## Background
A stage-technology integrator is equipping one orchestra's concert hall and needs a conductor android: a human-shaped upper body with head, arms and hands on a fixed pedestal. It replays movements recorded from a human conductor. Players see its front and the audience its back, so it must look finished all round. We expect to build two a year.

## Goals
- Twenty driven axes: three in the waist, three in the neck, seven in each arm. Fingers are posed before the performance.
- Bow 25° past upright, turn 40° and sway 12° to each side.
- Bend the elbow 120°; reach 700 mm from shoulder to fingertip.
- Hold 0.5 kg in each hand with both arms stretched, through 30-minute pieces.
- Move the shoulder at 200°/s, elbow and wrist at 300°/s.
- Hold the orchestra's baton: 345 mm, 15 g, 8 mm butt.
- Stay below 40 dB(A) at 3 m.

## Constraints
- At most 2.0 m high with arms lowered, 900 x 900 mm on the floor and 110 kg. Elbow and forearm at most 110 mm thick.
- It stands free on an uneven stage, without floor bolts. In its deepest bow it must not tip under a 100 N push at 1.5 m. A 100 kg stagehand may step on the base.
- One 230 V outlet through an IEC C13 lead, 1,700 W. An RJ45 network cable and the operator's desk, with its own stop button on an 8-pole M12 cable, plug in.
- Emergency stop to ISO 13850. Trunk and arms must hold their posture when stopped or without power.
- No loose cables in view.
- An arm can be exchanged in the hall.
- Build cost: 90,000 euros each.
- The maker is a small robot workshop. A run of two cannot pay for injection moulds, and two fitters do all the assembly.

# The design

## The bow with both arms out
The hardest posture is the deepest bow, 28° past upright, with both arms stretched forward and 0.5 kg in each hand. I allow 4.2 kg for an arm beyond the shoulder, centred 0.31 m out. These masses are estimates until parts are weighed.

- Shoulder: 4.2 x 9.81 x 0.31, plus 0.5 x 9.81 x 0.7, is 16 N m.
- Elbow: 2.1 kg at 0.17 m plus the load at 0.41 m is 5.5 N m.
- Waist pitch: the arms give 38 N m, the loads 8, and 13 kg of chest, shoulders and head at 0.125 m another 16. Together that is 62 N m.

A 30-minute piece means that rated torque, not peak, must cover these.

## Standing free
The tipping moment is 62 N m from the bow plus 150 N m from the push, 212 in all. Feet hidden under the skirt, which reaches 214 mm forward, would stand at most 189 mm ahead of the centre: 86 x 9.81 x 0.189 = 159 N m, so it tips. Four levelling feet on a 560 mm square give 236 N m. That is why there is a 750 mm plinth.

The base plate is 10 mm steel and weighs about 28 kg, low down where it helps. Twice the thickness would bring the machine to 114 kg, over the limit. Twelve posts carry the folded 3 mm aluminium cover, and plugged holes let a key reach the feet from above.

The column is a 120 x 3 mm square steel tube welded to laser-cut flanges. At its foot, 212 N m over 53,000 mm³ is 4 MPa.

## One joint recipe, three sizes
Direct drive is the quietest choice, but a flat 50 mm motor gives 0.25 N m, a sixty-fourth of what the shoulder needs. Planetary gears reach the torque. However, 10 arcminutes of backlash moves the fingertip 2.3 mm, and it would knock at every beat.

I therefore use 100:1 strain wave gears with frameless motors in fourteen joints:

| Size | Joints | Needed | Rated / peak | Brake at output |
|---|---|---|---|---|
| 25 | waist | 62 N m | 67 / 157 | 130 |
| 17 | shoulder pitch and roll | 16 N m | 19 / 54 | 32 |
| 14 | arm twists, elbow, neck yaw | 5.5 N m | 7.5 / 22 | 12 |

Brake values are the disc torque times 100. The brakes close without current, which holds the posture after a stop. At 360°/s the elbow motor turns at 6,000 rpm.

Each link is itself the gear's housing. A bought module with even a 3 mm case would add 6 mm to the diameter. Crossed roller bearings carry the outputs. Housings, motor cans and caps are 6061 aluminium, turned or milled. Repeating one recipe also serves the cost aim: two fitters learn one joint and the shop repeats its set-ups.

## Waist and chest frame
Yaw, pitch and roll are stacked, with the pitch axis 1,192 mm above the floor. Pitch is a fork of two 12 mm cheeks. One is bolted to the output, and the other rides on a thin ball bearing round the motor cap. Four 50 N gas struts steady the waist and return about 5 N m in the full bow.

Above the roll joint, front and back plates, a spine block and two side plates form a closed box. The front plate is doubled to 16 mm where it meets the roll output.

## A slim arm
Shoulder roll and elbow are forks too. Between joints run two 4 x 34 mm spars, 57 mm apart, with electronics between them. At the holes of the upper spars, 16 N m gives about 22 MPa. The elbow axis lies 11 mm ahead of the arm's centre line so that the arm folds to 135°.

The wrists need less. A 0.35 kg hand at 95 mm and the load at 135 mm make 1.0 N m. Two bought servo actuators of 1.2 N m with crossing axes do this, with gear, encoder and driver inside. Finger links are milled aluminium, clamped in their pose by M3 pivot screws. A clamp on the right palm takes the baton's 8 mm butt.

## The head
A size 14 joint turns the neck. One servo rolls the head, and a second one inside the head pitches it through two rods, which keeps the neck slender. About 1 kg at 0.08 m needs 0.8 N m, against 1.2 rated.

## Wires through the joints
With all drives in the chest, three motor leads of 3.8 mm and three encoder leads of 2.4 mm would have to pass the upper arm twist. They would fill 95% of its 8 mm bore, and round cables do not pack that tightly. So each limb has its own two-axis drive, and only two supply wires and two bus pairs go down the arm, filling 22%.

They run through the hollow pitch and twist joints, and coil like a clock spring inside the forks at shoulder roll and elbow. The waist cables move in free loops behind the hip and belly covers.

## Skins without moulds
Chest, head, hip and arm covers are nylon powder prints, mostly 2.5 to 3.5 mm thick, filled and painted. At two sets a year no mould pays, and posts and ledges come free with the print. The skirt is a tall, open shape, so its two ABS halves are vacuum formed over simple tools.

## Power and stop
The column's tray carries a 48 V supply for motion, a 24 V supply for control, and a fanless computer. Either stop button works a two-channel relay. It tells the computer to halt, and half a second later drops two contactors in series.

## Building and opening it
Plinth, column and tray come first, then waist, chest frame, neck and front shell. Arms are built on the bench and hung in their forks. The back shell follows once the arms are plugged in, and the skirt closes last. To exchange an arm, the back shell comes off, one cable tie is cut, the plugs are pulled, and six M4 screws free the arm with its shoulder pitch joint. The ears pull off magnets to bare the head's screws.

## Verdicts
- Twenty axes: met, fourteen geared joints and six servos.
- Replay: the software for recorded movements isn't shown, and must be tried within the joints' limits.
- Bow and turn: met, 28° and ±45°.
- Sway: ±15° near rest, but missed in the full bow, where the controller allows 8° to keep the waist band off the struts. The printed band must be cut back beside the struts until 12° is free.
- Elbow and reach: met, 135° and 784 mm.
- 0.5 kg in each hand: to be tested for 30 minutes with the covers on, as heat may lower the ratings. On estimated masses every joint's rating suffices, but the waist has only 7% in hand, so arms must be weighed early, braked wrist servos included.
- Speeds: sized for 240°/s at the shoulder, 360 at the elbow and 390 at the wrist; to be tested under load.
- Baton: met, by an 8 mm bore 16 mm deep with a set screw.
- Noise: to be tested. The motor supply has the only fan.
- Height: met, about 1,815 mm at rest and under 1,830 in any bow.
- Floor area: met, 750 x 780 mm with the stop button, and less once that moves up.
- Mass: 86 kg budgeted, 97 with the larger base plate; to be weighed.
- Elbow and forearm: met, 98 mm at most; wire covers and braked servos may add no more than 12.
- Uneven stage: met, by the levelling feet, which can each extend another 27 mm.
- Push: to be tested. The calculation gives 236 against 212 N m, but on budgeted masses. That is too thin beside seated players: the feet must move out to a 670 mm square under a 710 mm base plate, for 97 x 9.81 x 0.335 = 319 N m.
- Step on the base: to be tested at the cover's edge, outside the posts, once the sheet's bending there is worked out.
- Power: the 16 A breaker holds steady use to 768 W, plus 150 W for control, 918 W in all against 1,700, so steady use is met. The motor supply's full 1,500 W and control would leave only 50 W for losses, so the controller must cap short peaks before they are tested.
- Mains, network and desk connections: met, by a C14 inlet, an RJ45 and an 8-pole M12 socket.
- Emergency stop: to be tested to the standard. The plinth's button, 62 mm above the floor, must first move up the skirt to at least 0.6 m.
- Holding posture: met for trunk and arms to the forearm, missed at the wrists. These, like head roll and head pitch, have no brakes and may sag. The wrists need servos with brakes that hold 2 N m, twice the load as at the geared joints. Their fit in the wrist is still to be checked, and so is their weight: 0.7 kg more for all four, 0.71 m ahead of the pitch axis, would use up the waist's spare 5 N m and bring the shoulder to 18 of its 19, so the arms must be lightened to match.
- Hidden cables, and with them a finished look all round: missed, as short lengths show at the neck, at the front of the waist, and at the shoulders and elbows; the rest is covered. Black stretch sleeves must cover them at neck and waist, and small printed covers on the links at shoulders and elbows, where the turning arm would wring a sleeve; both are tried through each joint's full range.
- Assembly by two fitters, and arm exchange: to be tried on the first machine.
- Cost: not costed, so 90,000 euros isn't shown; gears, motors and drives must be quoted first. Shared joints, printed covers and bought wrist servos serve it.

The ranges hold one axis at a time. The controller must limit combinations, and it must keep the arms from hanging quite straight, where they would touch the armhole rims. The wire coil at shoulder roll tolerates only about 3 mm of length error, so each joint is run to both ends before its ties are closed.

## Unsure feet, limp wrists
The model that follows has none of the seven changes named in the verdicts yet. Feet, stop button, wrist brakes and lighter arms hold up its release; waist band, sleeves and wire covers must be ready before handover.

design.py (build123d, millimetres) builds the pieces and their assembly, and ends with product, the parts list, where each made piece names the folder of its shop programs. Its other words: bodies: what moves as one, the first standing still; joins: how the copies of a body hold; joints: a tree, each at 0 in the pose drawn; loops: pins that close a linkage; couples: gears, screws, belts and cables; cables: drawn only; order: each copy with the way it comes from, and how far; show: about six seconds of the product at work; yearly: how many are made in a year; spec: the ratings, loads, sizes and flows of such a product; drives: what moves each axis; tools: tool points with their payload; tolerances: datums, sizes and fits that matter, by piece. Part 1 of 4:

FILE: design.py
"""EveR 6 conductor android: a twenty-axis upper body on a pedestal. It faces +y; its right hand is at +x."""
import math
from collections import defaultdict
from contextlib import contextmanager
from functools import cache
from itertools import accumulate
from types import SimpleNamespace

from build123d import *


# ---------------------------------------------------------------- skeleton
DECK_Z, DECK_D, DECK_T = 1144, 250, 10
WAIST_Y, WAIST_RISE, LEAN, BOW = -6, 48, 12, 40  # the pitch axis over the deck, the chest's lean backward, and its deepest bow from there
ROLL_Z = 105  # waist roll axis over the pitch axis
SHOULDER_X, SHOULDER_Z = 204, 308
UPPER_ARM, FOREARM = 290, 275
ELBOW_AHEAD = 11  # the elbow axis lies ahead of the arm's centre line, so that it folds to 135 degrees
NECK_Y, NECK_Z, NECK_TILT, GIMBAL_Z, NECK_TURN = 31, 398, 20, 32.25, 60
HEAD_NOD, EAR_Y, EAR_Z = 8, 31, 63

# Arm axes: least and greatest angle from the hanging arm, and speed in degrees a second.
ARM_AXES = {"shoulder pitch": (-50, 180, 240), "shoulder roll": (0, 165, 240), "upper arm twist": (-90, 90, 300), "elbow": (0, 135, 360),
            "forearm twist": (-85, 85, 450), "wrist deviation": (-35, 35, 390), "wrist flexion": (-60, 60, 390)}
ARM_POSE = {"right": (21, 48, 7, 65, 7, 12, 35), "left": (18, 19, 35, 103, -45, 18, 48)}
# Fingers from the index outward, then the thumb: turn of the metacarpal, and the bend at each of three pivots.
FINGER_POSE = {"right": ((0, 45, 60, 25), (0, 60, 75, 35), (0, 70, 80, 35), (0, 75, 80, 35), (-36, 47, -35, -25)),
               "left": ((-10, 35, 30, 15), (-3, 15, 15, 10), (3, 5, 10, 10), (10, 0, 5, 10), (-50, 30, -15, -15))}

# ---------------------------------------------------------------- pedestal
PLINTH, PLINTH_Z, PLINTH_T, PLINTH_GAP, PLINTH_HOLE = 750, 110, 3, 8, 310
BASE, BASE_Z, BASE_T, FOOT_PITCH, POST_PITCH = 600, 32, 10, 560, 240
COLUMN, COLUMN_WALL, FLANGE_D, FLANGE_T, FLANGE_PCD = 120, 3, 184, 8, 160
SHELF_Z, SHELF_T, SHELF_X, SHELF_Y, RIB_T, TRUNK_Y = 750, 4, 55, 170, 12, -85
RIB_BOLT, PLUG_D, LAP_W, LAP_T, LAP_Z = 200, 30, 30, 3, (130, 740)
TRAY_W, TRAY_T, TRAY_Z = 290, 3, (150, 720)
SNAP_W, SNAP_RELIEF, SNAP_TIP, SNAP_ROOT = 4, 2, 35, 15  # the finger of a skirt's foot: its width, the slits beside it, and how far they run before and beyond the screw
SKIRT_WALL, SKIRT_FULL = 3, 2.3
SKIRT_SEAM, SKIRT_GAP = -13, 0.3  # two halves that meet at the sides
# Rows of a skin: height, then left, right, back and front of the section.
SKIRT = [(PLINTH_Z + SKIRT_GAP, -200, 200, -254, 214), (400, -196, 196, -254, 214), (760, -190, 190, -250, 213), (900, -183, 183, -233, 210), (980, -175, 175, -219, 204), (1060, -163, 163, -200, 192)]
SKIRT_TOP, RIM_HALF, RIM_DIP = 1024, 164, 31  # the rim is a saddle: level at the sides, and dipping in an arc between them
HIP = [(154, 965), (150, 1040), (145, 1090), (140, 1124)]  # radius and height
HIP_TOP, HIP_BOSS_R, HIP_ARMS = 1130, 133, (25, 155, 205, 335)  # the arms that carry the drum leave the front free for the cables

# ---------------------------------------------------------------- levelling foot, to its data sheet
LEVELLING_FOOT_M = 10  # thread diameter, M
LEVELLING_FOOT_PITCH = 1.5  # thread pitch
LEVELLING_FOOT_STUD = 50  # length of thread above the hexagon
LEVELLING_FOOT_D = 50  # base diameter
LEVELLING_FOOT_H = 24  # height from the floor to the hexagon's top
LEVELLING_FOOT_RIM = 4.0  # height of the base's rim
LEVELLING_FOOT_AF = 13  # hexagon for the spanner, across flats
LEVELLING_FOOT_HEX = 6  # height of the hexagon
LEVELLING_FOOT_KEY = 5  # hexagon socket in the top of the stud, across flats
LEVELLING_FOOT_BALL = 14  # ball diameter
LEVELLING_FOOT_PAD = 0  # thickness of the rubber pad under the base, 0 for none

# ---------------------------------------------------------------- waist and chest, measured from the pitch axis
CHEEK_X, CHEEK_T = 55, 12
BACK_Y, BACK_T = -48, 10
STRUT_TOP, STRUT_FOOT = ((50, 70), (-22, 88)), ((36, -22), (-48, -22))  # front and rear: on the cheek, and under the deck
STRUT_X, STRUT_BAR_X, STRUT_EYE = 76, 79, 18
ROLL_FACE = 22
PLATE_Y, PLATE_T, SIDE_T, STEM_X, SPINE_X, SPINE_Z = 30, 8, 10, 36, 22, (154, 189)
SOCKET_X, SOCKET_D, SOCKET_PCD, SOCKET_PILOT, SOCKET_STEP = 162, 88, 78, 70, 2.5
WALL, TORSO_FULL = 3, 2.3
TORSO = [(0, -132, 132, -103, 102), (55, -142, 142, -107, 104), (110, -151, 151, -111, 105), (160, -160, 160, -114, 104), (200, -166, 166, -113, 102), (250, -167, 167, -107, 97),
         (295, -165, 165, -97, 88), (326, -160, 160, -83, 74), (348, -150, 150, -66, 59), (364, -134, 134, -45, 42), (375, -104, 104, -20, 22)]
ARCH_TOP, ARCH_SIDE, BAND_STEP = 109, (146, 62), 16
ARMHOLE, RIM_T = ((166, 198), (112, 368)), 2.5
SPINE_SLOT, CHEST_SLOT = (27, 290), (22, 323)  # half width and top
BACK_POSTS, CHEST_POSTS, PEG_D, REST_X, REST_Z = (166, 277), (150, 305), 8, 123, 239
VENTS, VENT_W = (((66, 173), (125, 151)), ((66, 137), (126, 114))), 24
STRIPE_Z, STRIPE_PITCH, STRIPE_W = (178, 265), 9, 5

# ---------------------------------------------------------------- arms, measured from the joint above
FORK_BASE, FORK_T, FORK_W, FORK_D, FORK_CHEEK, BASE_D = 36, 10, 36, 58, 6, 56
SHOULDER_FACE, SHOULDER_IDLER, ELBOW_FACE, ELBOW_IDLER, ELBOW_CAP = 46, 41, 37.5, 41, 11.5
COIL_D, COIL_GAP, WIRE_WAY = 54, 0.4, 10.5  # the chamber in which the arm's wires coil, its gap to the motor cap, and their grooves
SLEEVE_L, SLEEVE_OUT = 6, 2.3  # hollow dowels of the forks
SPAR_X, SPAR_T, SPAR_W, SPAR_WRIST, SPAR_TOP, SPAR_SCREW_Y, SPAR_SCREW_Z = 28.5, 4, 34, 26, -50, 6.5, -69.5
DOWEL_D, DOWEL_L, DOWEL_Y = 3, 8, 13.5
END_T, UPPER_END, FORE_END = 10, FORK_BASE - UPPER_ARM, -215
ARM_WALL, ARM_FULL, SHELL_GRIP, ELBOW_FOLD = 2.5, 2.25, 2.6, 135
UPPER_SHELL = [(-259, -39, 39, -37, 37), (-190, -41, 44, -39, 39), (-110, -41, 45, -40, 40), (-47, -40, 43, -38, 38)]
FORE_SHELL = [(-247, -33, 34, -34.5, 34.5), (-212, -37.5, 38, -37, 37), (-140, -41, 42, -40, 40), (-90, -42, 42, -40, 40), (-50, -40, 40, -38, 38)]
UPPER_WINDOW, FORE_WINDOW, WINDOW_X = (-67, -238), (-68, -200), 17  # top and bottom, and how far they wrap round
WINDOW_T, WINDOW_LEDGE, PRINT_GAP = 1.35, 2.5, 0.3
HUMP = (61, 26.5, -229, -270)  # outer face, half width, top, bottom

# ---------------------------------------------------------------- servo actuator of wrists and neck, axis along y
SERVO_W, SERVO_D, SERVO_NOSE, SERVO_TAIL, HORN_D, HORN_Y, HORN_PCD = 28.5, 34, 11.25, 35.25, 20.5, 19.5, 16
CRADLE_T, YOKE_L, YOKE_T = 4.25, 53, 3.5
HORN_ROOM = HORN_Y + 0.05  # half the opening of a fork over both horns; the rear horn floats on its pin and closes the play

# ---------------------------------------------------------------- hands
PALM_T, FINGER_PITCH, FINGER_W, KNUCKLE_R, THUMB_X = 6, 16, 11, 6.5, -16
METACARPAL, THUMB_POST, PHALANGES = 72, 18, (40, 26, 22)
BATON_L, BATON_GRIP, BATON_TURN, BATON_TILT = 345, 8, -69, 29

# ---------------------------------------------------------------- neck and head
COLLAR_D, COLLAR_H, COLLAR_FLOOR = 95, 18, (-14, -8)
ROD_D, ROD_L, CRANK = 10, 72, (-28, -16)
GIMBAL_X, LEG_X, LEG_T = 24, 24.5, 5
HEAD_WALL, HEAD_FULL = 3, 2.15
HEAD = [(-98, -12, 12, 44, 68), (-92, -30, 30, 20, 76), (-79, -47, 47, -10, 83), (-60, -61, 61, -46, 88), (-36, -72, 72, -78, 92), (-8, -80, 80, -89, 95), (20, -84, 84, -93, 97),
        (45, -85, 85, -92, 97), (71, -80, 80, -83, 91), (95, -69, 69, -68, 78), (114, -54, 54, -50, 60), (127, -35, 35, -30, 40), (134, -12, 12, -7, 15)]
HEAD_BAND = ((-12, 2), (5, 5.5), (45, 2))  # height, and how far the band stands proud
HEAD_SEAM, NAPE = (41.5, 43, 1), {-60: -66, -36: -84}  # the groove along the band: from, to, floor above the crown; how far back the nape stands at these heights
EAR_D, EAR_X, EAR_H, EAR_LEAN, EAR_MAGNET_Y = 76, 76, 20, 6, 24
EYE_X, EYE_Z, EYE_D, EYE_SEAT = 36, 18, 13, 4
LID_W, LID_H, EYEBALL_R = 28, 11, 60
NOSTRIL, NOSTRIL_D = (8, 104, -41), 5.5

# ---------------------------------------------------------------- threads and bought electrics
PITCH = {2: 0.4, 2.5: 0.45, 3: 0.5, 4: 0.7, 5: 0.8, 6: 1, 8: 1.25, 10: 1.5}
CLEAR = {2: 2.4, 2.5: 2.9, 3: 3.4, 4: 4.5, 5: 5.5, 6: 6.6, 8: 9}
HEAD_D = {2: 3.8, 2.5: 4.5, 3: 5.5, 4: 7, 5: 8.5, 6: 10, 8: 13}
SINK_D = {2: 4.4, 2.5: 5, 3: 6, 4: 8, 5: 10, 6: 11, 8: 15}
DRIVE, CONVERTER, DRIVE_PITCH = (70, 26, 14), (70, 22, 10), 62
BOARD_T, POWER_BOARD, POWER_HOLES = 1.6, (84, 48), (76, 40)
POWER_PLUGS = {"trunk": (23, 15), "right": (22, -15), "left": (-22, -15), "waist": (-22, 15), "neck": (0, -15)}
ENCODER_T, ENCODER_D, ENCODER_PITCH, ENCODER_PLUG_Y, MAGNET_BORE, MAGNET_D, MAGNET_H = 1, 26, 20.8, -8.6, 12, 16, 3

# ---------------------------------------------------------------- what all geared joints share
BALL_BORE, BALL_OD, BALL_W, IDLER_BORE, IDLER_OD, IDLER_W = 15, 21, 4, 30, 37, 4  # bearings 6702 and 6706
LINER_BORE, LINER_D, SHAFT_BORE, NOSE_D, BRAKE_SEAT, CARTRIDGE_D, SEAL_W = 8, 9, 10, 13, 16, 25, 3
PRESS, JOURNAL_PRESS, NOSE_PRESS, DOWEL_PRESS, PLAY, BUSH_D, WAY_D = 0.012, 0.008, 0.03, 0.01, 0.02, 6.5, 12
GEAR_FLAT, BRAKE_FLAT = 6, 7.6  # from the rotor shaft's axis
BRAKE_FLOAT = 0.5  # the brake's hub slides so far each way on the shaft
PILOT_H, LIP, CAP_LIP, CAP_T, COVER_T, CHANNEL_DEEP, CHANNEL_X = 2, 2, 3, 5.2, 1.5, 2.6, (-2.5, 10)
CASE_CORD, CASE_GLAND, RING_CORD, RING_GLAND = 1.5, 1.2, 1, 1.45  # O-rings, and the gap or chamfer that squeezes each
STOP_D, STOP_L, STOP_OUT, TRACK_W, TRACK_DEEP, OVERRUN = 4, 16, 2.6, 5.2, 3, 2


def gear_size(**sizes):
    """A joint's catalogue sizes, and the heights that follow from them; z = 0 is the output face."""
    g = SimpleNamespace(**sizes)
    g.face = 1 + g.ring_w
    g.step = g.m + 1.2
    g.seat = g.ring + g.cup
    g.top = g.seat + g.width
    g.seal = g.top + 0.5
    g.bearing = g.seal + SEAL_W + 0.6
    g.stack_z = g.bearing + BALL_W + g.collar
    g.brake_z = g.stack_z + g.stack + g.coil + 0.5
    g.cap = g.brake_z + g.brake_l
    g.floor = g.cap + CAP_T
    g.board = g.cap + 9.5
    g.end = g.idler + IDLER_W
    g.bolt_z = g.top + 2 * g.m + 0.3 - g.bolt
    g.boss_h = round(0.084 * g.pitch_d, 1)
    g.seats = (g.od + PLAY, g.ring_d + PLAY)
    return g


# Strain wave cup sets 14, 17 and 25 with their output bearings, frameless motors and brakes
G14 = gear_size(size=14, od=50, width=6, pcd=44, n=6, m=3, bolt=20, pitch_d=35.6, cup=18.5, boss=23, boss_bore=11, boss_pcd=17, boss_n=6, boss_m=4, boss_screw=10,
                ring=10, race=35, ring_d=55, ring_w=16.5, ring_pcd=48, ring_n=6, ring_bolt=20, pilot=12, out_pcd=23, out_n=6, out_m=4, housing=58, case=54, can=54, room=43,
                stator=40, air_gap=27, rotor_bore=17, stack=8, coil=3.5, collar=0.8, cap_m=2, cap_bolt=6, brake_d=41, brake_l=10, brake_pcd=38, idler=ELBOW_FACE + ELBOW_IDLER, lead=3.8, rated=7.5, peak=22)
G17 = gear_size(size=17, od=60, width=6.5, pcd=54, n=12, m=3, bolt=20, pitch_d=43.2, cup=21.4, boss=27.2, boss_bore=11, boss_pcd=19, boss_n=6, boss_m=5, boss_screw=12,
                ring=10, race=42, ring_d=62, ring_w=16.5, ring_pcd=55, ring_n=6, ring_bolt=20, pilot=16, out_pcd=33, out_n=6, out_m=4, housing=65, case=63, can=63, room=51,
                stator=50, air_gap=35, rotor_bore=26, stack=8, coil=4, collar=2, cap_m=2.5, cap_bolt=8, brake_d=46, brake_l=12, brake_pcd=40, idler=SHOULDER_FACE + SHOULDER_IDLER, lead=3.8, rated=19, peak=54)
G25 = gear_size(size=25, od=85, width=10, pcd=75, n=12, m=4, bolt=30, pitch_d=63.5, cup=21.8, boss=40, boss_bore=20, boss_pcd=30, boss_n=8, boss_m=6, boss_screw=16,
                ring=14, race=64, ring_d=85, ring_w=18.5, ring_pcd=77, ring_n=12, ring_bolt=25, pilot=18, out_pcd=52, out_n=8, out_m=5, housing=92, case=92, can=82, room=71,
                stator=70, air_gap=50, rotor_bore=40, stack=18, coil=5, collar=2.5, cap_m=2.5, cap_bolt=8, brake_d=62, brake_l=14.5, brake_pcd=54, idler=2 * CHEEK_X, lead=5, rated=67, peak=157)

RIM_R = (RIM_HALF ** 2 + RIM_DIP ** 2) / (2 * RIM_DIP)
YAW_FACE = DECK_Z - DECK_T
COLUMN_TOP = YAW_FACE - G25.seat - 2
SIDE_X = SOCKET_X - G17.seat
PLINTH_UNDER, PLINTH_WALL = PLINTH_Z - PLINTH_T, PLINTH / 2 - PLINTH_T - 0.3

X, Y, Z = Vector(1, 0, 0), Vector(0, 1, 0), Vector(0, 0, 1)
UP, DOWN = (Align.CENTER, Align.CENTER, Align.MIN), (Align.CENTER, Align.CENTER, Align.MAX)
CUT, KEEP = Mode.SUBTRACT, Mode.INTERSECT
TURNS = [math.radians(200 + 18 * k) for k in range(20)]


# ================================================================ features
def at_x(x):
    """A sketch plane with y and z as its axes, extruded toward +x."""
    return Plane.YZ.offset(x)


def at_y(y):
    """A sketch plane with x and z as its axes, extruded toward -y."""
    return Plane.XZ.offset(-y)


def at_z(z):
    return Plane.XY.offset(z)


def facing(way, *points):
    """Places of holes or screws whose mouths look that way."""
    return [Location(Plane(p, z_dir=way)) for p in points]


def bolt_circle(d, n, z, way=Z, start=0, on=Location()):
    return [on * p for p in facing(way, *((d / 2 * math.cos(a), d / 2 * math.sin(a), z) for a in (math.radians(start + 360 * k / n) for k in range(n))))]


def lower(places, depth):
    return [p * Pos(0, 0, -depth) for p in places]


def bore(places, d, depth, lead=0.0):
    with Locations(*places):
        Cylinder(d / 2, depth, align=DOWN, mode=CUT)
        if lead:
            Cone(d / 2, d / 2 + lead, lead, align=DOWN, mode=CUT)


def tap(places, m, depth, blind=True):
    bore(places, m, depth)
    if blind:
        bore(places, m - PITCH[m], depth + 1.6 * PITCH[m])


def clear(places, m, thickness, sunk=0.0):
    bore(places, CLEAR[m], thickness)
    if sunk:
        bore(places, SINK_D[m], sunk)


def countersink(places, m, thickness):
    bore(places, CLEAR[m], thickness, lead=1.12 * m - CLEAR[m] / 2)


def ream(places, d, depth):
    """A blind seat for a dowel, drilled a little deeper than the reamer goes."""
    bore(places, d, depth)
    bore(places, round(d - 0.2, 1), depth + 0.5)


def spigot(place, d, height):
    with Locations(place):
        Cylinder(d / 2, height - 0.4, align=UP)
    with Locations(place * Pos(0, 0, height - 0.4)):
        Cone(d / 2, d / 2 - 0.4, 0.4, align=UP)


def block(x, y, z, mode=Mode.ADD):
    with Locations((x[0], y[0], z[0])):
        Box(x[1] - x[0], y[1] - y[0], z[1] - z[0], align=(Align.MIN,) * 3, mode=mode)


def outline(*corners, mode=Mode.ADD):
    """A polygon in the current sketch; a third number rounds that corner."""
    points = [c[:2] for c in corners]
    turn = sum(a[0] * b[1] - a[1] * b[0] for a, b in zip(points, points[1:] + points[:1]))
    face = Face(Wire.make_polygon(points if turn > 0 else points[::-1]))
    for u, v, r in (c for c in corners if len(c) > 2):
        face = face.fillet_2d(r, [face.vertices().sort_by_distance((u, v, 0))[0]])
    add(face, mode=mode)


def mirrored(*half):
    """The corners of a polygon that is symmetric about its upright axis."""
    return (*half, *((-c[0], *c[1:]) for c in half[::-1] if c[0]))


def disc(u, v, d, mode=Mode.ADD):
    with Locations((u, v)):
        Circle(d / 2, mode=mode)


def blend(sketch, radius):
    """Rounds the inside corners of a sketch, as the cutter leaves them."""
    face = sketch.sketch_local.face()
    around = [Vector(0.05 * math.cos(k * math.pi / 12 + 0.05), 0.05 * math.sin(k * math.pi / 12 + 0.05)) for k in range(24)]
    fillet([v for v in sketch.vertices() if sum(face.is_inside(Vector(v) + a) for a in around) > 13], radius)


def turned(*corners, on=Location(), mode=Mode.ADD):
    """A profile of radius and height revolved about z; a third number chamfers that corner."""
    points = []
    for before, c, after in zip(corners[-1:] + corners, corners, corners[1:] + corners[:1]):
        here = Vector(*c[:2])
        points += [here + (Vector(*n[:2]) - here).normalized() * c[2] for n in (before, after)] if len(c) > 2 else [here]
    add(on * Solid.revolve(Face(Wire.make_polygon([(p.X, 0, p.Y) for p in points])), 360, Axis.Z), mode=mode)


def tube(inside, outside, z0, z1, mode=Mode.ADD):
    turned((inside / 2, z0), (outside / 2, z0), (outside / 2, z1), (inside / 2, z1), mode=mode)


# ================================================================ skins
def eased(rows, count):
    """Rows at even steps, on curves that pass through the given ones and never overshoot them."""
    steps = [math.hypot(b[0] - a[0], max(abs(v - u) for u, v in zip(a[1:], b[1:]))) for a, b in zip(rows, rows[1:])]
    rates = [[(v - u) / h for u, v in zip(a, b)] for a, b, h in zip(rows, rows[1:], steps)]
    slopes = [rates[0], *([2 * p * q / (p + q) if p * q > 0 else 0 for p, q in zip(a, b)] for a, b in zip(rates, rates[1:])), rates[-1]]
    starts, out = [0, *accumulate(steps)], []
    for s in (starts[-1] * i / (count - 1) for i in range(count)):
        k = max(i for i in range(len(steps)) if starts[i] <= s)
        t, h = (s - starts[k]) / steps[k], steps[k]
        out.append([(1 + 2 * t) * (1 - t) ** 2 * a + t * (1 - t) ** 2 * h * p + t * t * (3 - 2 * t) * b + t * t * (t - 1) * h * q for a, b, p, q in zip(rows[k], rows[k + 1], slopes[k], slopes[k + 1])])
    return out


def inset(rows, wall):
    """The rows of a surface that lies one wall further in."""
    out = []
    for k, row in enumerate(rows):
        a, b = rows[max(k - 1, 0)], rows[min(k + 1, len(rows) - 1)]
        slopes = [(b[i] - a[i]) / (b[0] - a[0]) * (-1) ** i for i in range(1, 5)]
        mean = sum(slopes) / 4
        rise = wall * mean / math.hypot(1, mean)
        out.append([row[0] + rise, *(row[i] + (s * rise - wall * math.hypot(1, s)) * (-1) ** i for i, s in zip(range(1, 5), slopes))])
    return out


def oval(row, full, turns, relief=None):
    z, x0, x1, y0, y1 = row
    points = []
    for t in turns:
        r = (abs(math.cos(t)) ** full + abs(math.sin(t)) ** full) ** (-1 / full)
        x, y = (x0 + x1 + (x1 - x0) * r * math.cos(t)) / 2, (y0 + y1 + (y1 - y0) * r * math.sin(t)) / 2
        points.append((x, y + (relief(x, z) if relief and math.sin(t) > 0 else 0), z))
    return Wire([Edge.make_spline(points, periodic=True, parameters=list(range(len(points) + 1)))])


def skin(rows, full, wall=0.0, count=14, turns=TURNS, relief=None, past=0.0):
    """A smooth solid through the rows, or the room one wall inside it, which runs on past open ends."""
    rows = inset(eased(rows, count), wall)
    rows[0][0] -= past
    rows[-1][0] += past
    return Solid.make_loft([oval(row, full, turns, relief) for row in rows])


# ================================================================ joint: gear, motor, brake and encoder
def spline_bolts(g, z, way=Z, on=Location()):
    return bolt_circle(g.pcd, g.n, z, way, on=on)


def ring_bolts(g, z, on=Location()):
    return bolt_circle(g.ring_pcd, g.ring_n, z, -Z, 180 / g.n, on)


def boss_screws(g, z, on=Location()):
    return bolt_circle(g.boss_pcd, g.boss_n, z, start=180 / g.boss_n, on=on)


def cap_screws(g, z):
    return bolt_circle(g.room + 4.6, 3, z, start=90)


def brake_screws(g, z):
    return bolt_circle(g.brake_pcd, 3, z)


def output_screws(g, z, on=Location()):
    return bolt_circle(g.out_pcd, g.out_n, z, -Z, on=on)


def lead_hole(g):
    return facing(-Y, (0, -g.can / 2, g.brake_z - 3))


def stop_place(z):
    return Pos(G14.ring_pcd / 2, 0, z)


def gear_seat(g, on=Location()):
    """Makes a link the gear's housing: H7 seats for circular spline and output bearing, each with bolts of its own."""
    (spline, ring), room, end = (d / 2 for d in g.seats), g.pitch_d / 2 + 0.7, g.seat + LIP
    turned((0, 1), (ring + 0.3, 1), (ring, 1.3), (ring, g.face), (room, g.face), (room, g.seat), (spline, g.seat), (spline, end - 0.3), (spline + 0.3, end), (0, end), on=on, mode=CUT)
    clear(spline_bolts(g, g.seat, on=on), g.m, g.seat - g.face)
    bore(spline_bolts(g, g.face, -Z, on), HEAD_D[g.m] + 0.3, g.bolt_z - g.face)
    tap(ring_bolts(g, g.face, on), g.m, g.step + g.ring_bolt - g.face + 1.6 * PITCH[g.m])


def output_mount(g, on, thickness, grip, holes=slice(None)):
    """The face of a link that is bolted to a joint's output, with its pilot."""
    spigot(on, g.pilot - PLAY, PILOT_H)
    clear(output_screws(g, -thickness, on)[holes], g.out_m, thickness, max(thickness - grip, 0))


def stop_track(on, middle, span):
    """The arc in which the stop pin of a size 14 joint runs. Its ends guard the wires; the controller halts short of them"""
    with BuildSketch(Plane(on * Rot(0, 0, middle - span / 2 - OVERRUN))) as track:
        SlotArc(Edge.make_circle(G14.ring_pcd / 2, start_angle=0, end_angle=span + 2 * OVERRUN), TRACK_W)
    extrude(track.sketch, amount=-TRACK_DEEP, mode=CUT)


def idler_seat(on, g, through):
    """The seat of the thin bearing by which a fork's second cheek rides on the motor cap; the outer ring floats in it."""
    mouth = [on * p for p in facing(-Z, (0, 0, g.idler))]
    bore(mouth, IDLER_OD + PLAY, IDLER_W + 0.3, lead=0.4)
    bore(mouth, IDLER_OD - 3, through)


def outer_ring(g):
    """It reaches over the flexspline's cup. The bolts' heads lie on a step, and an O-ring in the chamfer behind."""
    r, bore_r, room, heel = g.ring_d / 2, g.race / 2 + 0.1, g.pitch_d / 2 + 1.2, (g.ring_pcd - HEAD_D[g.m]) / 2 - 0.3
    with BuildPart() as ring:
        turned((bore_r, 1), (heel, 1), (heel, g.step), (r, g.step, 0.3), (r, g.face, RING_GLAND), (room, g.face), (room, g.ring - 0.5), (bore_r, g.ring - 0.5))
        clear(ring_bolts(g, g.step), g.m, g.ring_w)
        if g is G14:
            bore([stop_place(STOP_L - STOP_OUT) * Rot(180, 0, 0) * Pos(0, 0, STOP_L)], STOP_D, STOP_L)
    return ring.part


def inner_ring(g):
    tube_r, recess = LINER_D / 2 + PLAY, PILOT_H + 0.3
    with BuildPart() as ring:
        turned((tube_r, recess), (g.pilot / 2, recess), (g.pilot / 2, 0), (g.race / 2, 0), (g.race / 2, g.ring), (g.boss_bore / 2, g.ring), (g.boss_bore / 2, g.ring + 2), (tube_r, g.ring + 2))
        bore(output_screws(g, 0), g.out_m, g.ring - 1.5)
        bore(boss_screws(g, g.ring), g.boss_m, 0.7 * g.ring)
    return ring.part


def flexspline(g):
    r, t, b = g.pitch_d / 2 - 0.15, 0.5, g.boss / 2
    with BuildPart() as cup:
        turned((g.boss_bore / 2, g.ring), (b, g.ring), (b, g.ring + t), (r, g.ring + t, 1.5), (r, g.top), (r - t, g.top), (r - t, g.ring + 2 * t, 1.2), (b, g.ring + 2 * t), (b, g.ring + g.boss_h), (g.boss_bore / 2, g.ring + g.boss_h))
        clear(boss_screws(g, g.ring + g.boss_h), g.boss_m, g.boss_h)
    return cup.part


def circular_spline(g):
    with BuildPart() as ring:
        tube(g.pitch_d, g.od, g.seat, g.top)
        clear(spline_bolts(g, g.top), g.m, g.width)
    return ring.part


def wave_generator(g):
    """The solid type; its hub reaches into the cup and holds the seal that runs on the cable tube."""
    r, hub, back = g.pitch_d / 2 - 0.8, g.seat - SEAL_W, g.top - 0.3
    with BuildPart() as plug:
        turned((NOSE_D / 2, hub), (NOSE_D / 2 + 2.5, hub), (NOSE_D / 2 + 2.5, g.seat), (r, g.seat), (r, back), (NOSE_D / 2, back))
        block((GEAR_FLAT + 0.01, NOSE_D / 2 + 1), (-3, 3), (g.seat, back))
    return plug.part


def flexspline_washer(g):
    with BuildPart() as washer:
        tube(LINER_D + 0.5, g.boss + 2, 0, 2)
        clear(boss_screws(g, 2), g.boss_m, 2)
    return washer.part


def cable_tube(g):
    """It turns with the output, and keeps the wires off the hollow rotor shaft."""
    with BuildPart() as liner:
        tube(LINER_BORE, LINER_D, PILOT_H + 0.3, g.end - 0.2)
    return liner.part


def motor_can(g):
    seat, tight, lip, end, pilot = g.stator / 2 + PLAY, (CARTRIDGE_D - PRESS) / 2, g.seat + LIP + CASE_GLAND, g.cap + 1, g.seats[0] / 2
    flange = ((g.case / 2, g.stack_z, 0.6), (g.can / 2, g.stack_z)) if g.case > g.can else ()
    with BuildPart() as can:
        turned((pilot, lip, 0.3), (g.case / 2, lip), *flange, (g.can / 2, end, 0.4), (g.room / 2, end, 0.4), (g.room / 2, g.stack_z + g.stack + 2), (seat, g.stack_z + g.stack + 0.5), (seat, g.stack_z),
               (seat - 1.5, g.stack_z), (seat - 1.5, g.bearing), (tight, g.bearing, 0.4), (tight, g.seal), (g.pitch_d / 2 + 0.7, g.seal), (g.pitch_d / 2 + 0.7, g.top), (pilot, g.top))
        tap(spline_bolts(g, g.top, -Z), g.m, 2 * g.m + 0.4 + 1.5 * PITCH[g.m])
        tap(cap_screws(g, end), g.cap_m, g.cap_bolt - (CAP_T - 1.2 - g.cap_m) + 0.8)
        bore(lead_hole(g), BUSH_D, (g.can - g.stator) / 2 + 1)
    return can.part


def make_bearing_cartridge():
    """It holds the shaft seal and the rotor's front bearing on one axis, and stands inside the end winding."""
    r, tight, step = CARTRIDGE_D / 2, (BALL_OD - PRESS) / 2, SEAL_W + 0.6
    with BuildPart() as sleeve:
        turned((BALL_OD / 2, 0, 0.3), (r, 0, 0.3), (r, step), (r + 1, step), (r + 1, step + BALL_W), (tight, step + BALL_W, 0.3), (tight, step), (9.6, step), (9.6, SEAL_W), (BALL_OD / 2, SEAL_W))
    return sleeve.part


def motor_cap(g):
    """Its lip is the pilot that sets the rear bearing in line with the front one, and centres the brake."""
    z, r, seat, pilot, well = g.cap, (IDLER_BORE + PRESS) / 2, (BALL_OD + PLAY) / 2, g.room / 2 - PLAY, ENCODER_D / 2 + 0.3
    (left, right), lip, brake = CHANNEL_X, z - CAP_LIP, g.brake_d / 2 + 0.1
    with BuildPart() as cap:
        turned((seat, z, 0.4), (brake, z), (brake, lip, 0.3), (pilot, lip, 0.3), (pilot, z + 1), (g.can / 2, z + 1), (g.can / 2, g.floor, 0.4), (r + 1.2, g.floor), (r + 1.2, g.idler), (r, g.idler), (r, g.end, 0.3), (well + 0.6, g.end), (well + 0.6, g.end - COVER_T),
               (well, g.end - COVER_T), (well, g.board), (MAGNET_D / 2 + 0.4, g.board), (MAGNET_D / 2 + 0.4, z + BALL_W + 0.6), (9.6, z + BALL_W + 0.6), (9.6, z + BALL_W + 0.1), (seat, z + BALL_W + 0.1))
        clear(cap_screws(g, g.floor), g.cap_m, CAP_T - 1, g.cap_m + 0.2)
        clear(brake_screws(g, g.floor), g.cap_m, CAP_T, g.cap_m + 0.2)
        tap(bolt_circle(ENCODER_PITCH, 2, g.board), 2, 3.7)
        with BuildSketch(at_z(g.floor - CHANNEL_DEEP)):  # an open channel, in which the encoder's lead and the arm's wires are laid with their plugs on
            outline((left, -g.can), (right, -g.can), (right, -r - 2, 2.4), (-left, -r - 2), (-left, -seat - 1, 2.4), (left, -seat - 1, 2.4))
        extrude(amount=g.end - g.floor + CHANNEL_DEEP, mode=CUT)
    return cap.part


def encoder_cover(way_through):
    """It closes the encoder's well, and carries the far end of the cable tube."""
    r, hole = ENCODER_D / 2 + 0.7, LINER_D / 2 + 0.25
    with BuildPart() as cover:
        turned((hole, -COVER_T), (r, -COVER_T), (r, 0), (hole, 0))
        if not way_through:
            turned((0, 0), (r - 3, 0), (r - 3, 1.2, 0.5), (0, 1.2))
    return cover.part


def make_encoder_cover():
    return encoder_cover(False)


def make_encoder_cover_open():
    return encoder_cover(True)


def rotor_shaft(g):
    r, tight, seat, nose, z = BALL_BORE / 2, (BALL_BORE + JOURNAL_PRESS) / 2, g.rotor_bore / 2 - 0.015, (NOSE_D + NOSE_PRESS) / 2, g.stack_z
    front, back, end, spigot_r = g.bearing + BALL_W, g.cap + BALL_W, g.board - 0.5, MAGNET_BORE / 2 - PLAY
    with BuildPart() as shaft:
        turned((SHAFT_BORE / 2, g.seat + 0.3), (nose, g.seat + 0.3, 0.3), (nose, g.top - 0.3), (r, g.top - 0.3, 0.4), (r, front), (8.6, front), (8.6, front + 0.3), (seat + 0.8, front + 0.3), (seat + 0.8, z), (seat, z),
               (seat, z + g.stack, 0.2), (BRAKE_SEAT / 2, z + g.stack), (BRAKE_SEAT / 2, g.cap), (tight, g.cap), (tight, back, 0.3), (7, back), (7, end - MAGNET_H), (spigot_r, end - MAGNET_H), (spigot_r, end, 0.3), (SHAFT_BORE / 2, end))
        block((GEAR_FLAT, r), (-r, r), (g.seat, g.top - 0.3), CUT)
        block((BRAKE_FLAT, BRAKE_SEAT / 2), (-r, r), (g.brake_z - BRAKE_FLOAT, g.cap), CUT)
    return shaft.part


def stator(g):
    with BuildPart() as stack:
        tube(g.air_gap, g.stator, g.stack_z, g.stack_z + g.stack)
        for z in (g.stack_z - g.coil, g.stack_z + g.stack):  # end windings
            turned((g.air_gap / 2 + 0.5, z, 0.8), (g.stator / 2 - 2.5, z, 0.8), (g.stator / 2 - 2.5, z + g.coil, 0.8), (g.air_gap / 2 + 0.5, z + g.coil, 0.8))
    return stack.part


def rotor(g):
    with BuildPart() as magnets:
        tube(g.rotor_bore, g.air_gap - 1.2, g.stack_z, g.stack_z + g.stack)
    return magnets.part


def brake_body(g):
    r, z = g.brake_d / 2, g.brake_z
    with BuildPart() as body:
        turned((9.8, z), (r, z), (r, g.cap), (9.8, g.cap), (9.8, z + 4), (r - 5.5, z + 4), (r - 5.5, z + 1.5), (9.8, z + 1.5))
        bore(brake_screws(g, g.cap), g.cap_m, 6)
    return body.part


def brake_disc(g):
    """Its hub slides on the shaft's flat, clear of the rotor and the rear bearing, so that the disc finds its place between plate and armature."""
    r, z, hub, low, high = g.brake_d / 2 - 6, g.brake_z, BRAKE_SEAT / 2 + PLAY, g.stack_z + g.stack + BRAKE_FLOAT, g.cap - BRAKE_FLOAT
    with BuildPart() as disc_hub:
        turned((hub, low), (9, low), (9, z + 1.6), (r, z + 1.6), (r, z + 3.9), (9, z + 3.9), (9, high), (hub, high))
        block((BRAKE_FLAT + PLAY, 8.4), (-3, 3), (z, high))
    return disc_hub.part


def lip_seal(shaft, outside):
    """The open side faces -z, toward the grease."""
    r, rim = shaft / 2, outside / 2
    with BuildPart() as seal:
        turned((rim, 0), (rim, SEAL_W), (r + 0.5, SEAL_W), (r, 1), (r, 0.4), (r + 0.6, 0.4), (r + 1.1, SEAL_W - 0.9), (rim - 0.6, SEAL_W - 0.9), (rim - 0.6, 0))
    return seal.part


def o_ring(inside, cord):
    with BuildPart() as ring:
        Torus((inside + cord) / 2, cord / 2)
    return ring.part


def dowel(d, length, hollow=0):
    with BuildPart() as pin:
        turned((hollow / 2, 0), (d / 2, 0, 0.3), (d / 2, length, 0.3), (hollow / 2, length))
    return pin.part


def make_cable_tube_14():
    return cable_tube(G14)


def make_cable_tube_17():
    return cable_tube(G17)


def make_cable_tube_25():
    return cable_tube(G25)


def make_motor_can_14():
    return motor_can(G14)


def make_motor_can_17():
    return motor_can(G17)


def make_motor_can_25():
    return motor_can(G25)


def make_motor_cap_14():
    return motor_cap(G14)


def make_motor_cap_17():
    return motor_cap(G17)


def make_motor_cap_25():
    return motor_cap(G25)


def make_rotor_shaft_14():
    return rotor_shaft(G14)


def make_rotor_shaft_17():
    return rotor_shaft(G17)


def make_rotor_shaft_25():
    return rotor_shaft(G25)


def make_flexspline_washer_14():
    return flexspline_washer(G14)


def make_flexspline_washer_17():
    return flexspline_washer(G17)


def make_flexspline_washer_25():
    return flexspline_washer(G25)


def make_encoder_board():
    with BuildPart() as board:
        tube(SHAFT_BORE, ENCODER_D, 0, ENCODER_T)
        bore(bolt_circle(ENCODER_PITCH, 2, ENCODER_T), 2.2, ENCODER_T)
    return board.part


def bearing_ring(inside, outside, width):
    with BuildPart() as ring:
        tube(inside, outside, 0, width)
    return ring.part


def cap_screw(m, length):
    with BuildPart() as screw:
        turned((0, -length), (m / 2, -length), (m / 2, 0), (HEAD_D[m] / 2, 0), (HEAD_D[m] / 2, m, m / 10), (0, m))
        with BuildSketch(at_z(m)):
            RegularPolygon(0.39 * m, 6, major_radius=False)
        extrude(amount=-0.55 * m, mode=CUT)
    return screw.part


def countersunk_screw(m, length):
    with BuildPart() as screw:
        turned((0, -length), (m / 2, -length), (m / 2, -0.62 * m), (1.12 * m, 0), (0, 0))
        with BuildSketch():
            RegularPolygon(0.31 * m, 6, major_radius=False)
        extrude(amount=-0.44 * m, mode=CUT)
    return screw.part


def set_screw(m, length):
    with BuildPart() as screw:
        Cylinder(m / 2, length, align=DOWN)
        with BuildSketch():
            RegularPolygon(m / 4, 6, major_radius=False)
        extrude(amount=-0.4 * m, mode=CUT)
    return screw.part


def cable_bush(d, wall):
    with BuildPart() as bush:
        tube(d - 1, d - 0.05, 0.2 - wall, 0)
    return bush.part


def cable_tie(d):
    """Closed on a bundle that runs along x, on a saddle that is bonded down."""
    with BuildPart() as tie:
        Box(d + 4, d + 4, 2, align=UP)
        with Locations((0, 0, 2 + d / 2)):
            Cylinder(d / 2 + 1, 2.5, rotation=(0, 90, 0))
            Cylinder(d / 2 + 0.05, d + 4, rotation=(0, 90, 0), mode=CUT)
    return tie.part


def hex_nut(m, flats, height):
    with BuildPart() as nut:
        with BuildSketch():
            RegularPolygon(flats / 2, 6, major_radius=False)
            Circle(m / 2, mode=CUT)
        extrude(amount=height)
    return nut.part


def make_encoder_magnet():
    with BuildPart() as magnet:
        tube(MAGNET_BORE, MAGNET_D, 0, MAGNET_H)
    return magnet.part


def shoulder_screw(length):
    with BuildPart() as screw:
        turned((0, -length - 4.5), (1.5, -length - 4.5), (1.5, -length), (1.98, -length), (1.98, 0), (3.5, 0), (3.5, 3, 0.3), (0, 3))
        with BuildSketch(at_z(3)):
            RegularPolygon(1.25, 6, major_radius=False)
        extrude(amount=-2, mode=CUT)
    return screw.part


# ================================================================ servo actuator and servo drive
def horn_screws(y, side=1):
    return bolt_circle(HORN_PCD, 4, y, start=45, on=Rot(-90 * side, 0, 0))


def tail_screws(z):
    return facing(Z, *((x, y, z) for x in (-8, 8) for y in (-6, 6)))


def nose_screws(z):
    return facing(-Z, (0, -10, z), (0, 10, z))


def make_servo_case():
    with BuildPart() as case:
        block((-SERVO_W / 2, SERVO_W / 2), (-SERVO_D / 2, SERVO_D / 2), (-SERVO_NOSE, SERVO_TAIL))
        fillet(case.edges().filter_by(Axis.Y), 3.5)
        bore(facing(Y, (0, SERVO_D / 2, 0)), 8.1, SERVO_D)
        bore(facing(Y, (0, SERVO_D / 2, 0)) + facing(-Y, (0, -SERVO_D / 2, 0)), HORN_D + 0.2, 2.1)
        bore(tail_screws(SERVO_TAIL) + nose_screws(-SERVO_NOSE), 2.5, 5.5)
    return case.part


def make_servo_horn():
    r, y = HORN_D / 2, SERVO_D / 2 - 2
    with BuildPart() as horn:
        turned((0, -HORN_Y), (r, -HORN_Y), (r, -y), (4, -y), (4, y), (r, y), (r, HORN_Y), (0, HORN_Y), on=Rot(90, 0, 0))
        bore(horn_screws(HORN_Y) + horn_screws(HORN_Y, -1), 2, HORN_Y - y)
    return horn.part


def drive_screws(z, on=Location()):
    return [on * p for p in facing(Z, (-DRIVE_PITCH / 2, 0, z), (DRIVE_PITCH / 2, 0, z))]


def make_servo_drive():
    length, width, height = DRIVE
    with BuildPart() as drive:
        Box(length, width, 4, align=UP)
        Box(length - 16, width, height, align=UP)
        with Locations((0, 0, height)):
            with GridLocations(12, 16, 4, 2):
                Box(9, 5, 4, align=DOWN, mode=CUT)  # keyed sockets for supply, bus, motors and encoders
        clear(drive_screws(4), 2.5, 4)
    return drive.part


def make_servo_supply():
    length, width, height = CONVERTER
    with BuildPart() as unit:
        Box(length, width, 4, align=UP)
        Box(length - 16, width, height, align=UP)
        with Locations((0, 0, height)):
            with GridLocations(42, 1, 2, 1):
                Box(5, 9, 4, align=DOWN, mode=CUT)  # keyed sockets for 48 V and 24 V
        clear(drive_screws(4), 2.5, 4)
    return unit.part


def power_board_screws(z, on=Location()):
    return [on * p for p in facing(Z, *((i * POWER_HOLES[0] / 2, j * POWER_HOLES[1] / 2, z) for i in (-1, 1) for j in (-1, 1)))]


def make_power_board():
    with BuildPart() as board:
        with BuildSketch():
            RectangleRounded(*POWER_BOARD, 2)
        extrude(amount=BOARD_T)
        bore(power_board_screws(BOARD_T), 3.2, BOARD_T)
    return board.part


def make_board_spacer():
    with BuildPart() as sleeve:
        tube(3.3, 6, 0, 5)
    return sleeve.part


# ================================================================ pedestal
# What the tray carries: x and z of the centre, then width, height and depth
TRAY_UNITS = {"Motor supply": (-72, 320, 127, 278, 84), "Logic supply": (80, 250, 97, 159, 30), "Computer": (80, 450, 105, 150, 52),
              "Circuit breaker": (-105, 525, 36, 80, 70), "Safety relay": (-105, 665, 45, 100, 110), "Precharge unit": (-63, 655, 35, 80, 70),
              "Contactor": (70, 660, 45, 80, 86), "Second contactor": (120, 660, 45, 80, 86)}
TRAY_Y = -COLUMN / 2 - TRAY_T
TRAY_SCREWS = facing(-Y, *((x, TRAY_Y, z) for x in (-30, 30) for z in (TRAY_Z[0] + 10, 545, TRAY_Z[1] - 10)))
LEAD_Z, LEAD_D = 960, 20
YAW_DRIVE = Location(Plane((0, COLUMN / 2, 900), x_dir=X, z_dir=Y))
RIB_SCREWS = {side: facing(Z, *((x, side * SHELF_Y, SHELF_Z + SHELF_T + RIB_T) for x in (-SHELF_X, SHELF_X))) for side in (1, -1)}
PANEL_HOLE, INLET_HOLE = 22.3, (47.2, 27.7)
PANEL = {name: Location(Plane((x, -PLINTH / 2, 62), x_dir=X, z_dir=-Y)) for name, x in (("Stop button", 200), ("Desk socket", 120), ("Mains inlet", -200), ("Network socket", -120))}
# Earth studs: z stands on the face that takes the ring, and the wire leaves along x
EARTH = {"Plinth cover": Location(Plane((-260, PLINTH_T - PLINTH / 2, 40), x_dir=Z, z_dir=Y)), "Base plate": Location(Plane((-90, -90, BASE_Z + BASE_T), x_dir=-Y, z_dir=Z)),
         "Tray": Location(Plane((-100, TRAY_Y, 165), x_dir=-Z, z_dir=-Y))}
TOOTH_T, LUG_T = 0.5, 0.8


def square_of(pitch, z):
    return facing(Z, *((i * pitch / 2, j * pitch / 2, z) for i in (-1, 1) for j in (-1, 1)))


def plinth_posts(z):
    """Four that the cover is screwed to, under the skirt, and eight more, on which it bears a person's step."""
    return square_of(POST_PITCH, z) + square_of(2 * POST_PITCH, z) + bolt_circle(FOOT_PITCH, 4, z)


def flange_screws(z):
    return bolt_circle(FLANGE_PCD, 8, z, start=22.5)


def hip_screws(z):
    return [bolt_circle(2 * HIP_BOSS_R, 1, z, -Z, angle)[0] for angle in HIP_ARMS]


def unit_screws(name, y):
    x, z, width, height, _ = TRAY_UNITS[name]
    return facing(Y, *((x + math.copysign(width / 2 - 15, x), y, z + k * (height / 2 - 15)) for k in (-1, 1)))

def make_base_plate():
    top = BASE_Z + BASE_T
    with BuildPart() as plate:
        with BuildSketch(at_z(BASE_Z)):
            RectangleRounded(BASE, BASE, 20)
        extrude(amount=BASE_T)
        tap(square_of(FOOT_PITCH, top), 10, BASE_T, blind=False)
        tap(plinth_posts(top), 6, BASE_T, blind=False)
        tap([EARTH["Base plate"]], 4, BASE_T, blind=False)
        tap(flange_screws(top), 8, BASE_T, blind=False)
    return plate.part


def make_levelling_foot_stud():
    ball = LEVELLING_FOOT_PAD + 3 + LEVELLING_FOOT_BALL / 2 - LEVELLING_FOOT_H
    with BuildPart() as stud:
        Cylinder(LEVELLING_FOOT_M / 2, LEVELLING_FOOT_STUD, align=(Align.CENTER, Align.CENTER, Align.MIN))
        chamfer(stud.edges().sort_by(Axis.Z)[-1], LEVELLING_FOOT_PITCH * 0.6)
        with BuildSketch(at_z(LEVELLING_FOOT_STUD)):
            RegularPolygon(LEVELLING_FOOT_KEY / 2, 6, major_radius=False)
        extrude(amount=-LEVELLING_FOOT_KEY, mode=CUT)
        with BuildSketch():
            RegularPolygon(LEVELLING_FOOT_AF / 2, 6, major_radius=False)
        extrude(amount=-LEVELLING_FOOT_HEX)
        with Locations((0, 0, ball)):
            Sphere(LEVELLING_FOOT_BALL / 2)
            Cylinder(LEVELLING_FOOT_BALL * 0.29, -LEVELLING_FOOT_HEX - ball, align=(Align.CENTER, Align.CENTER, Align.MIN))
    return stud.part


def make_levelling_foot_base():
    floor = -LEVELLING_FOOT_H
    ball = floor + LEVELLING_FOOT_PAD + 3 + LEVELLING_FOOT_BALL / 2
    top = ball + LEVELLING_FOOT_BALL * 0.24  # the socket closes over the ball and holds it
    with BuildPart() as base:
        with BuildSketch(Plane.XZ):
            with BuildLine():
                Polyline((0, floor + LEVELLING_FOOT_PAD), (LEVELLING_FOOT_D / 2, floor + LEVELLING_FOOT_PAD), (LEVELLING_FOOT_D / 2, floor + LEVELLING_FOOT_PAD + LEVELLING_FOOT_RIM), (LEVELLING_FOOT_BALL * 0.85, top - LEVELLING_FOOT_BALL * 0.2), (LEVELLING_FOOT_BALL * 0.72, top), (0, top), close=True)
            make_face()
        revolve(axis=Axis.Z)
        fillet(base.edges().filter_by(GeomType.CIRCLE).group_by(SortBy.RADIUS)[-1].sort_by(Axis.Z)[-1], LEVELLING_FOOT_RIM * 0.4)
        if LEVELLING_FOOT_PAD:  # the rubber pad, set in a little from the rim
            with Locations((0, 0, floor)):
                Cylinder(LEVELLING_FOOT_D / 2 - 1, LEVELLING_FOOT_PAD, align=(Align.CENTER, Align.CENTER, Align.MIN))
        with Locations((0, 0, ball)):
            Sphere(LEVELLING_FOOT_BALL / 2 + 0.1, mode=Mode.SUBTRACT)
    return base.part


def make_toothed_washer():
    with BuildPart() as washer:
        tube(4.3, 8, 0, TOOTH_T)
    return washer.part


def make_ring_terminal():
    with BuildPart() as terminal:
        tube(4.3, 8.5, 0, LUG_T)
        block((3, 7.6), (-1.7, 1.7), (0, LUG_T))
        with BuildSketch(at_x(7)):
            disc(0, 2, 4)
            disc(0, 2, 2.4, CUT)
        extrude(amount=4.8)
    return terminal.part


def standoff(length, thread):
    with BuildPart() as post:
        turned((0, -thread), (3, -thread), (3, 0), (0, 0))
        with BuildSketch():
            RegularPolygon(5, 6, major_radius=False)
        extrude(amount=length)
        bore(facing(Z, (0, 0, length)), 6, 14)
    return post.part


def make_hole_plug():
    r = PLUG_D / 2
    with BuildPart() as plug:
        turned((0, 0), (r - 1.2, 0), (r - 1.2, -9), (r - 0.3, -9), (r + 0.4, -PLINTH_T - 0.6), (r - 0.1, -PLINTH_T), (r - 0.1, 0), (r + 2.5, 0), (r + 2.5, 1.2, 0.6), (0, 1.2))
    return plug.part


def make_plinth_cover():
    half, t, low = PLINTH / 2, PLINTH_T, PLINTH_GAP
    flat = half - 2 * t
    with BuildPart() as cover:
        for plane in (at_y(flat - 1), at_x(1 - flat)):
            with BuildSketch(plane):
                outline(*mirrored((half, low), (half, PLINTH_Z, 2 * t), (0, PLINTH_Z)))
                outline(*mirrored((half - t, low), (half - t, PLINTH_UNDER, t), (0, PLINTH_UNDER)), mode=CUT)
            extrude(amount=2 * flat - 2)
        with BuildSketch(at_z(low)):  # below the bends the walls run on into the corners
            with PolarLocations(half - t / 2, 4):
                Rectangle(t, 2 * PLINTH_WALL)
        extrude(amount=PLINTH_UNDER - 2 * t - low)
        clear([EARTH["Plinth cover"]], 4, t)
        bore(facing(Z, (0, 0, PLINTH_Z)), PLINTH_HOLE, t)
        clear(square_of(POST_PITCH, PLINTH_Z), 6, t)
        bore([PANEL["Stop button"]], PANEL_HOLE, t)  # IEC 60947-5-1
        bore([PANEL["Network socket"], PANEL["Desk socket"]], PANEL_HOLE, t)
        bore(square_of(FOOT_PITCH, PLINTH_Z), PLUG_D, t)  # a key and a box spanner reach each foot and its lock nut from above
        with Locations(PANEL["Mains inlet"]):
            Box(*INLET_HOLE, t, align=DOWN, mode=CUT)  # IEC 60320 C14 with fuse and switch
    return cover.part


def make_stop_button():
    with BuildPart() as button:
        turned((0, -48), (11, -48), (11, 0), (29, 0), (31, 28), (28.5, 28), (27, 3), (14.5, 3), (14.5, 8), (10, 8), (10, 18), (20, 18), (20, 30, 4), (0, 30))
    return button.part


def make_network_socket():
    with BuildPart() as socket:
        turned((0, -28), (11, -28), (11, 0), (14.5, 0), (14.5, 4), (0, 4))
        with Locations((0, 0, 4)):
            Box(12, 10, 15, align=DOWN, mode=CUT)
    return socket.part


def make_desk_socket():
    with BuildPart() as socket:
        turned((0, -28), (11, -28), (11, 0), (14.5, 0), (14.5, 4), (8, 4), (8, 14), (6, 14), (6, 5), (4, 5), (4, 12), (0, 12))  # M12, IEC 61076-2-101
    return socket.part


def make_panel_nut():
    with BuildPart() as nut:
        tube(22, 29, -PLINTH_T - 5, -PLINTH_T)
    return nut.part


def make_mains_inlet():
    with BuildPart() as inlet:
        Box(47, 27.5, 45, align=DOWN)
        Box(51, 31, 2.5, align=UP)
        with Locations((8, 0, 2.5)):
            Box(24.5, 16.5, 17, align=DOWN, mode=CUT)
        with Locations((0, 0, -PLINTH_T)):
            Box(10, 28.7, 1.5, align=DOWN)  # snap-in catches
    return inlet.part


def make_column():
    z0, z1 = BASE_Z + BASE_T + FLANGE_T, COLUMN_TOP - FLANGE_T
    with BuildPart() as column:
        with BuildSketch(at_z(z0)):
            RectangleRounded(COLUMN, COLUMN, 2 * COLUMN_WALL)
            RectangleRounded(COLUMN - 2 * COLUMN_WALL, COLUMN - 2 * COLUMN_WALL, COLUMN_WALL, mode=CUT)
        extrude(amount=z1 - z0)
        tap(lower(TRAY_SCREWS, TRAY_T), 3, COLUMN_WALL, blind=False)
        tap(drive_screws(0, YAW_DRIVE), 2.5, COLUMN_WALL, blind=False)
        bore(facing(Y, (0, COLUMN / 2, LEAD_Z)), LEAD_D, COLUMN_WALL)  # way for the yaw motor's cable
    return column.part


def make_grommet():
    r, t = LEAD_D / 2, COLUMN_WALL
    with BuildPart() as grommet:
        turned((r - 4, -t - 2), (r + 1, -t - 2, 0.8), (r + 1, -t), (r, -t), (r, 0), (r + 3, 0), (r + 3, 2, 0.8), (r - 4, 2))
    return grommet.part


def make_column_foot():
    top = BASE_Z + BASE_T + FLANGE_T
    with BuildPart() as flange:
        tube(60, FLANGE_D + 8, top - FLANGE_T, top)
        clear(flange_screws(top), 8, FLANGE_T)
    return flange.part


def make_column_shelf():
    with BuildPart() as shelf:
        with BuildSketch(at_z(SHELF_Z)):
            RectangleRounded(2 * SHELF_X + 40, 2 * SHELF_Y + 24, 12)
            RectangleRounded(COLUMN + 0.2, COLUMN + 0.2, 2 * COLUMN_WALL, mode=CUT)  # filed to the tube before welding
            disc(0, TRUNK_Y, 34, CUT)  # cable way
        extrude(amount=SHELF_T)
        tap(lower(RIB_SCREWS[1] + RIB_SCREWS[-1], RIB_T), 6, SHELF_T, blind=False)
    return shelf.part


def make_column_head():
    with BuildPart() as flange:
        with BuildSketch(at_z(COLUMN_TOP - FLANGE_T)) as shape:
            Circle(FLANGE_D / 2)
            for angle in HIP_ARMS[:2]:
                SlotOverall(2 * HIP_BOSS_R + 16, 24, rotation=angle)
            blend(shape, 10)
            Circle(G25.case / 2 + 2, mode=CUT)
        extrude(amount=FLANGE_T)
        tap(flange_screws(COLUMN_TOP), 8, FLANGE_T, blind=False)
        clear(hip_screws(COLUMN_TOP - FLANGE_T), 6, FLANGE_T)
    return flange.part


def make_tray():
    with BuildPart() as tray:
        with BuildSketch(at_y(-COLUMN / 2)):
            with Locations((0, sum(TRAY_Z) / 2)):
                RectangleRounded(TRAY_W, TRAY_Z[1] - TRAY_Z[0], 8)
        extrude(amount=TRAY_T)
        clear(TRAY_SCREWS, 3, TRAY_T)
        clear([EARTH["Tray"]], 4, TRAY_T)
        for name in TRAY_UNITS:
            clear(unit_screws(name, -COLUMN / 2), 4, TRAY_T)
    return tray.part


def tray_unit(name):
    x, z, width, height, depth = TRAY_UNITS[name]
    with BuildPart() as unit:
        block((x - width / 2, x + width / 2), (TRAY_Y - depth, TRAY_Y), (z - height / 2, z + height / 2))
        for end in (-1, 1):  # terminal strips
            with Locations((x, TRAY_Y - depth, z + end * height / 2)):
                Box(width - 10, 20, 24, mode=CUT)
        bore(unit_screws(name, TRAY_Y), 4, 7)
    return unit.part


@cache
def skirt_skin(wall):
    return skin(SKIRT, SKIRT_FULL, wall, 20, past=bool(wall))


def skirt_half(side):
    with BuildPart() as half:
        add(skirt_skin(0))
        add(skirt_skin(SKIRT_WALL), mode=CUT)
        split(bisect_by=at_z(SKIRT_TOP), keep=Keep.BOTTOM)
        with BuildSketch(at_y(300)):
            disc(0, SKIRT_TOP - RIM_DIP + RIM_R, 2 * RIM_R)
        extrude(amount=600, mode=CUT)
        split(bisect_by=Plane((0, SKIRT_SEAM + side * SKIRT_GAP, 0), z_dir=side * Y))
    return half.part


def make_skirt_front():
    return skirt_half(1)


def make_skirt_back():
    return skirt_half(-1)


def skirt_rib(side, foot):
    """The bulkhead that is bonded into a half of the skirt: on the column's shelf, or at the foot, where it snaps onto two screw heads of the plinth"""
    z = PLINTH_Z if foot else SHELF_Z + SHELF_T
    with BuildPart() as rib:
        extrude(section(skirt_skin(SKIRT_WALL + 0.1), at_z(z + RIB_T), mode=Mode.PRIVATE).face(), amount=RIB_T, dir=-Z)
        split(bisect_by=Plane((0, SKIRT_SEAM + 2 * side, 0), z_dir=side * Y))
        with BuildSketch(at_z(z)):
            if foot:
                disc(0, 0, PLINTH_HOLE - 10)
                peg, slot = POST_PITCH / 2, HEAD_D[6] + 0.4
                for s in (1, -1):
                    with Locations((s * peg, side * (peg - 30))):
                        SlotCenterToCenter(60, slot, rotation=90)
                    disc(s * (peg - slot / 2 - 2.2), side * (peg - 3.2), 6, CUT)
                    for x, start in ((peg - slot / 2 - SNAP_W - SNAP_RELIEF / 2, peg - SNAP_TIP), (peg - slot / 2 + SNAP_RELIEF / 2, peg)):
                        with Locations((s * x, side * (start + peg + SNAP_ROOT) / 2)):
                            SlotCenterToCenter(peg + SNAP_ROOT - start, SNAP_RELIEF, rotation=90)  # a slit on either side frees the finger that carries the catch
            else:
                RectangleRounded(COLUMN + 20, COLUMN + 20, 10)
                disc(0, TRUNK_Y, 44)
                with Locations((-125, SKIRT_SEAM + side * 60), (125, SKIRT_SEAM + side * 60)):
                    Circle(35)  # ways for the air
        extrude(amount=RIB_T, mode=CUT)
        if not foot:
            clear(RIB_SCREWS[side], 6, RIB_T)
    return rib.part


def make_skirt_rib_front():
    return skirt_rib(1, False)


def make_skirt_rib_back():
    return skirt_rib(-1, False)


def make_skirt_foot_front():
    return skirt_rib(1, True)


def make_skirt_foot_back():
    return skirt_rib(-1, True)


def lap_place(side):
    """Along the inside of a seam, bonded to the back half; the front half slides over it."""
    rows = inset(eased(SKIRT, 200), SKIRT_WALL + 0.1)

    def wall(y, z):
        _, _, half, back, front = min(rows, key=lambda row: abs(row[0] - z))
        return Vector(side * half * (1 - abs((2 * y - back - front) / (front - back)) ** SKIRT_FULL) ** (1 / SKIRT_FULL), y, z)

    rear, front, top = wall(SKIRT_SEAM - LAP_W / 2, LAP_Z[0]), wall(SKIRT_SEAM + LAP_W / 2, LAP_Z[0]), wall(SKIRT_SEAM - LAP_W / 2, LAP_Z[1])
    return Location(Plane((rear + front) / 2, x_dir=top - rear, z_dir=side * (top - rear).cross(front - rear)))


def make_seam_lap():
    with BuildPart() as strip:
        block((0, LAP_Z[1] - LAP_Z[0]), (-LAP_W / 2, LAP_W / 2), (0, LAP_T))
    return strip.part
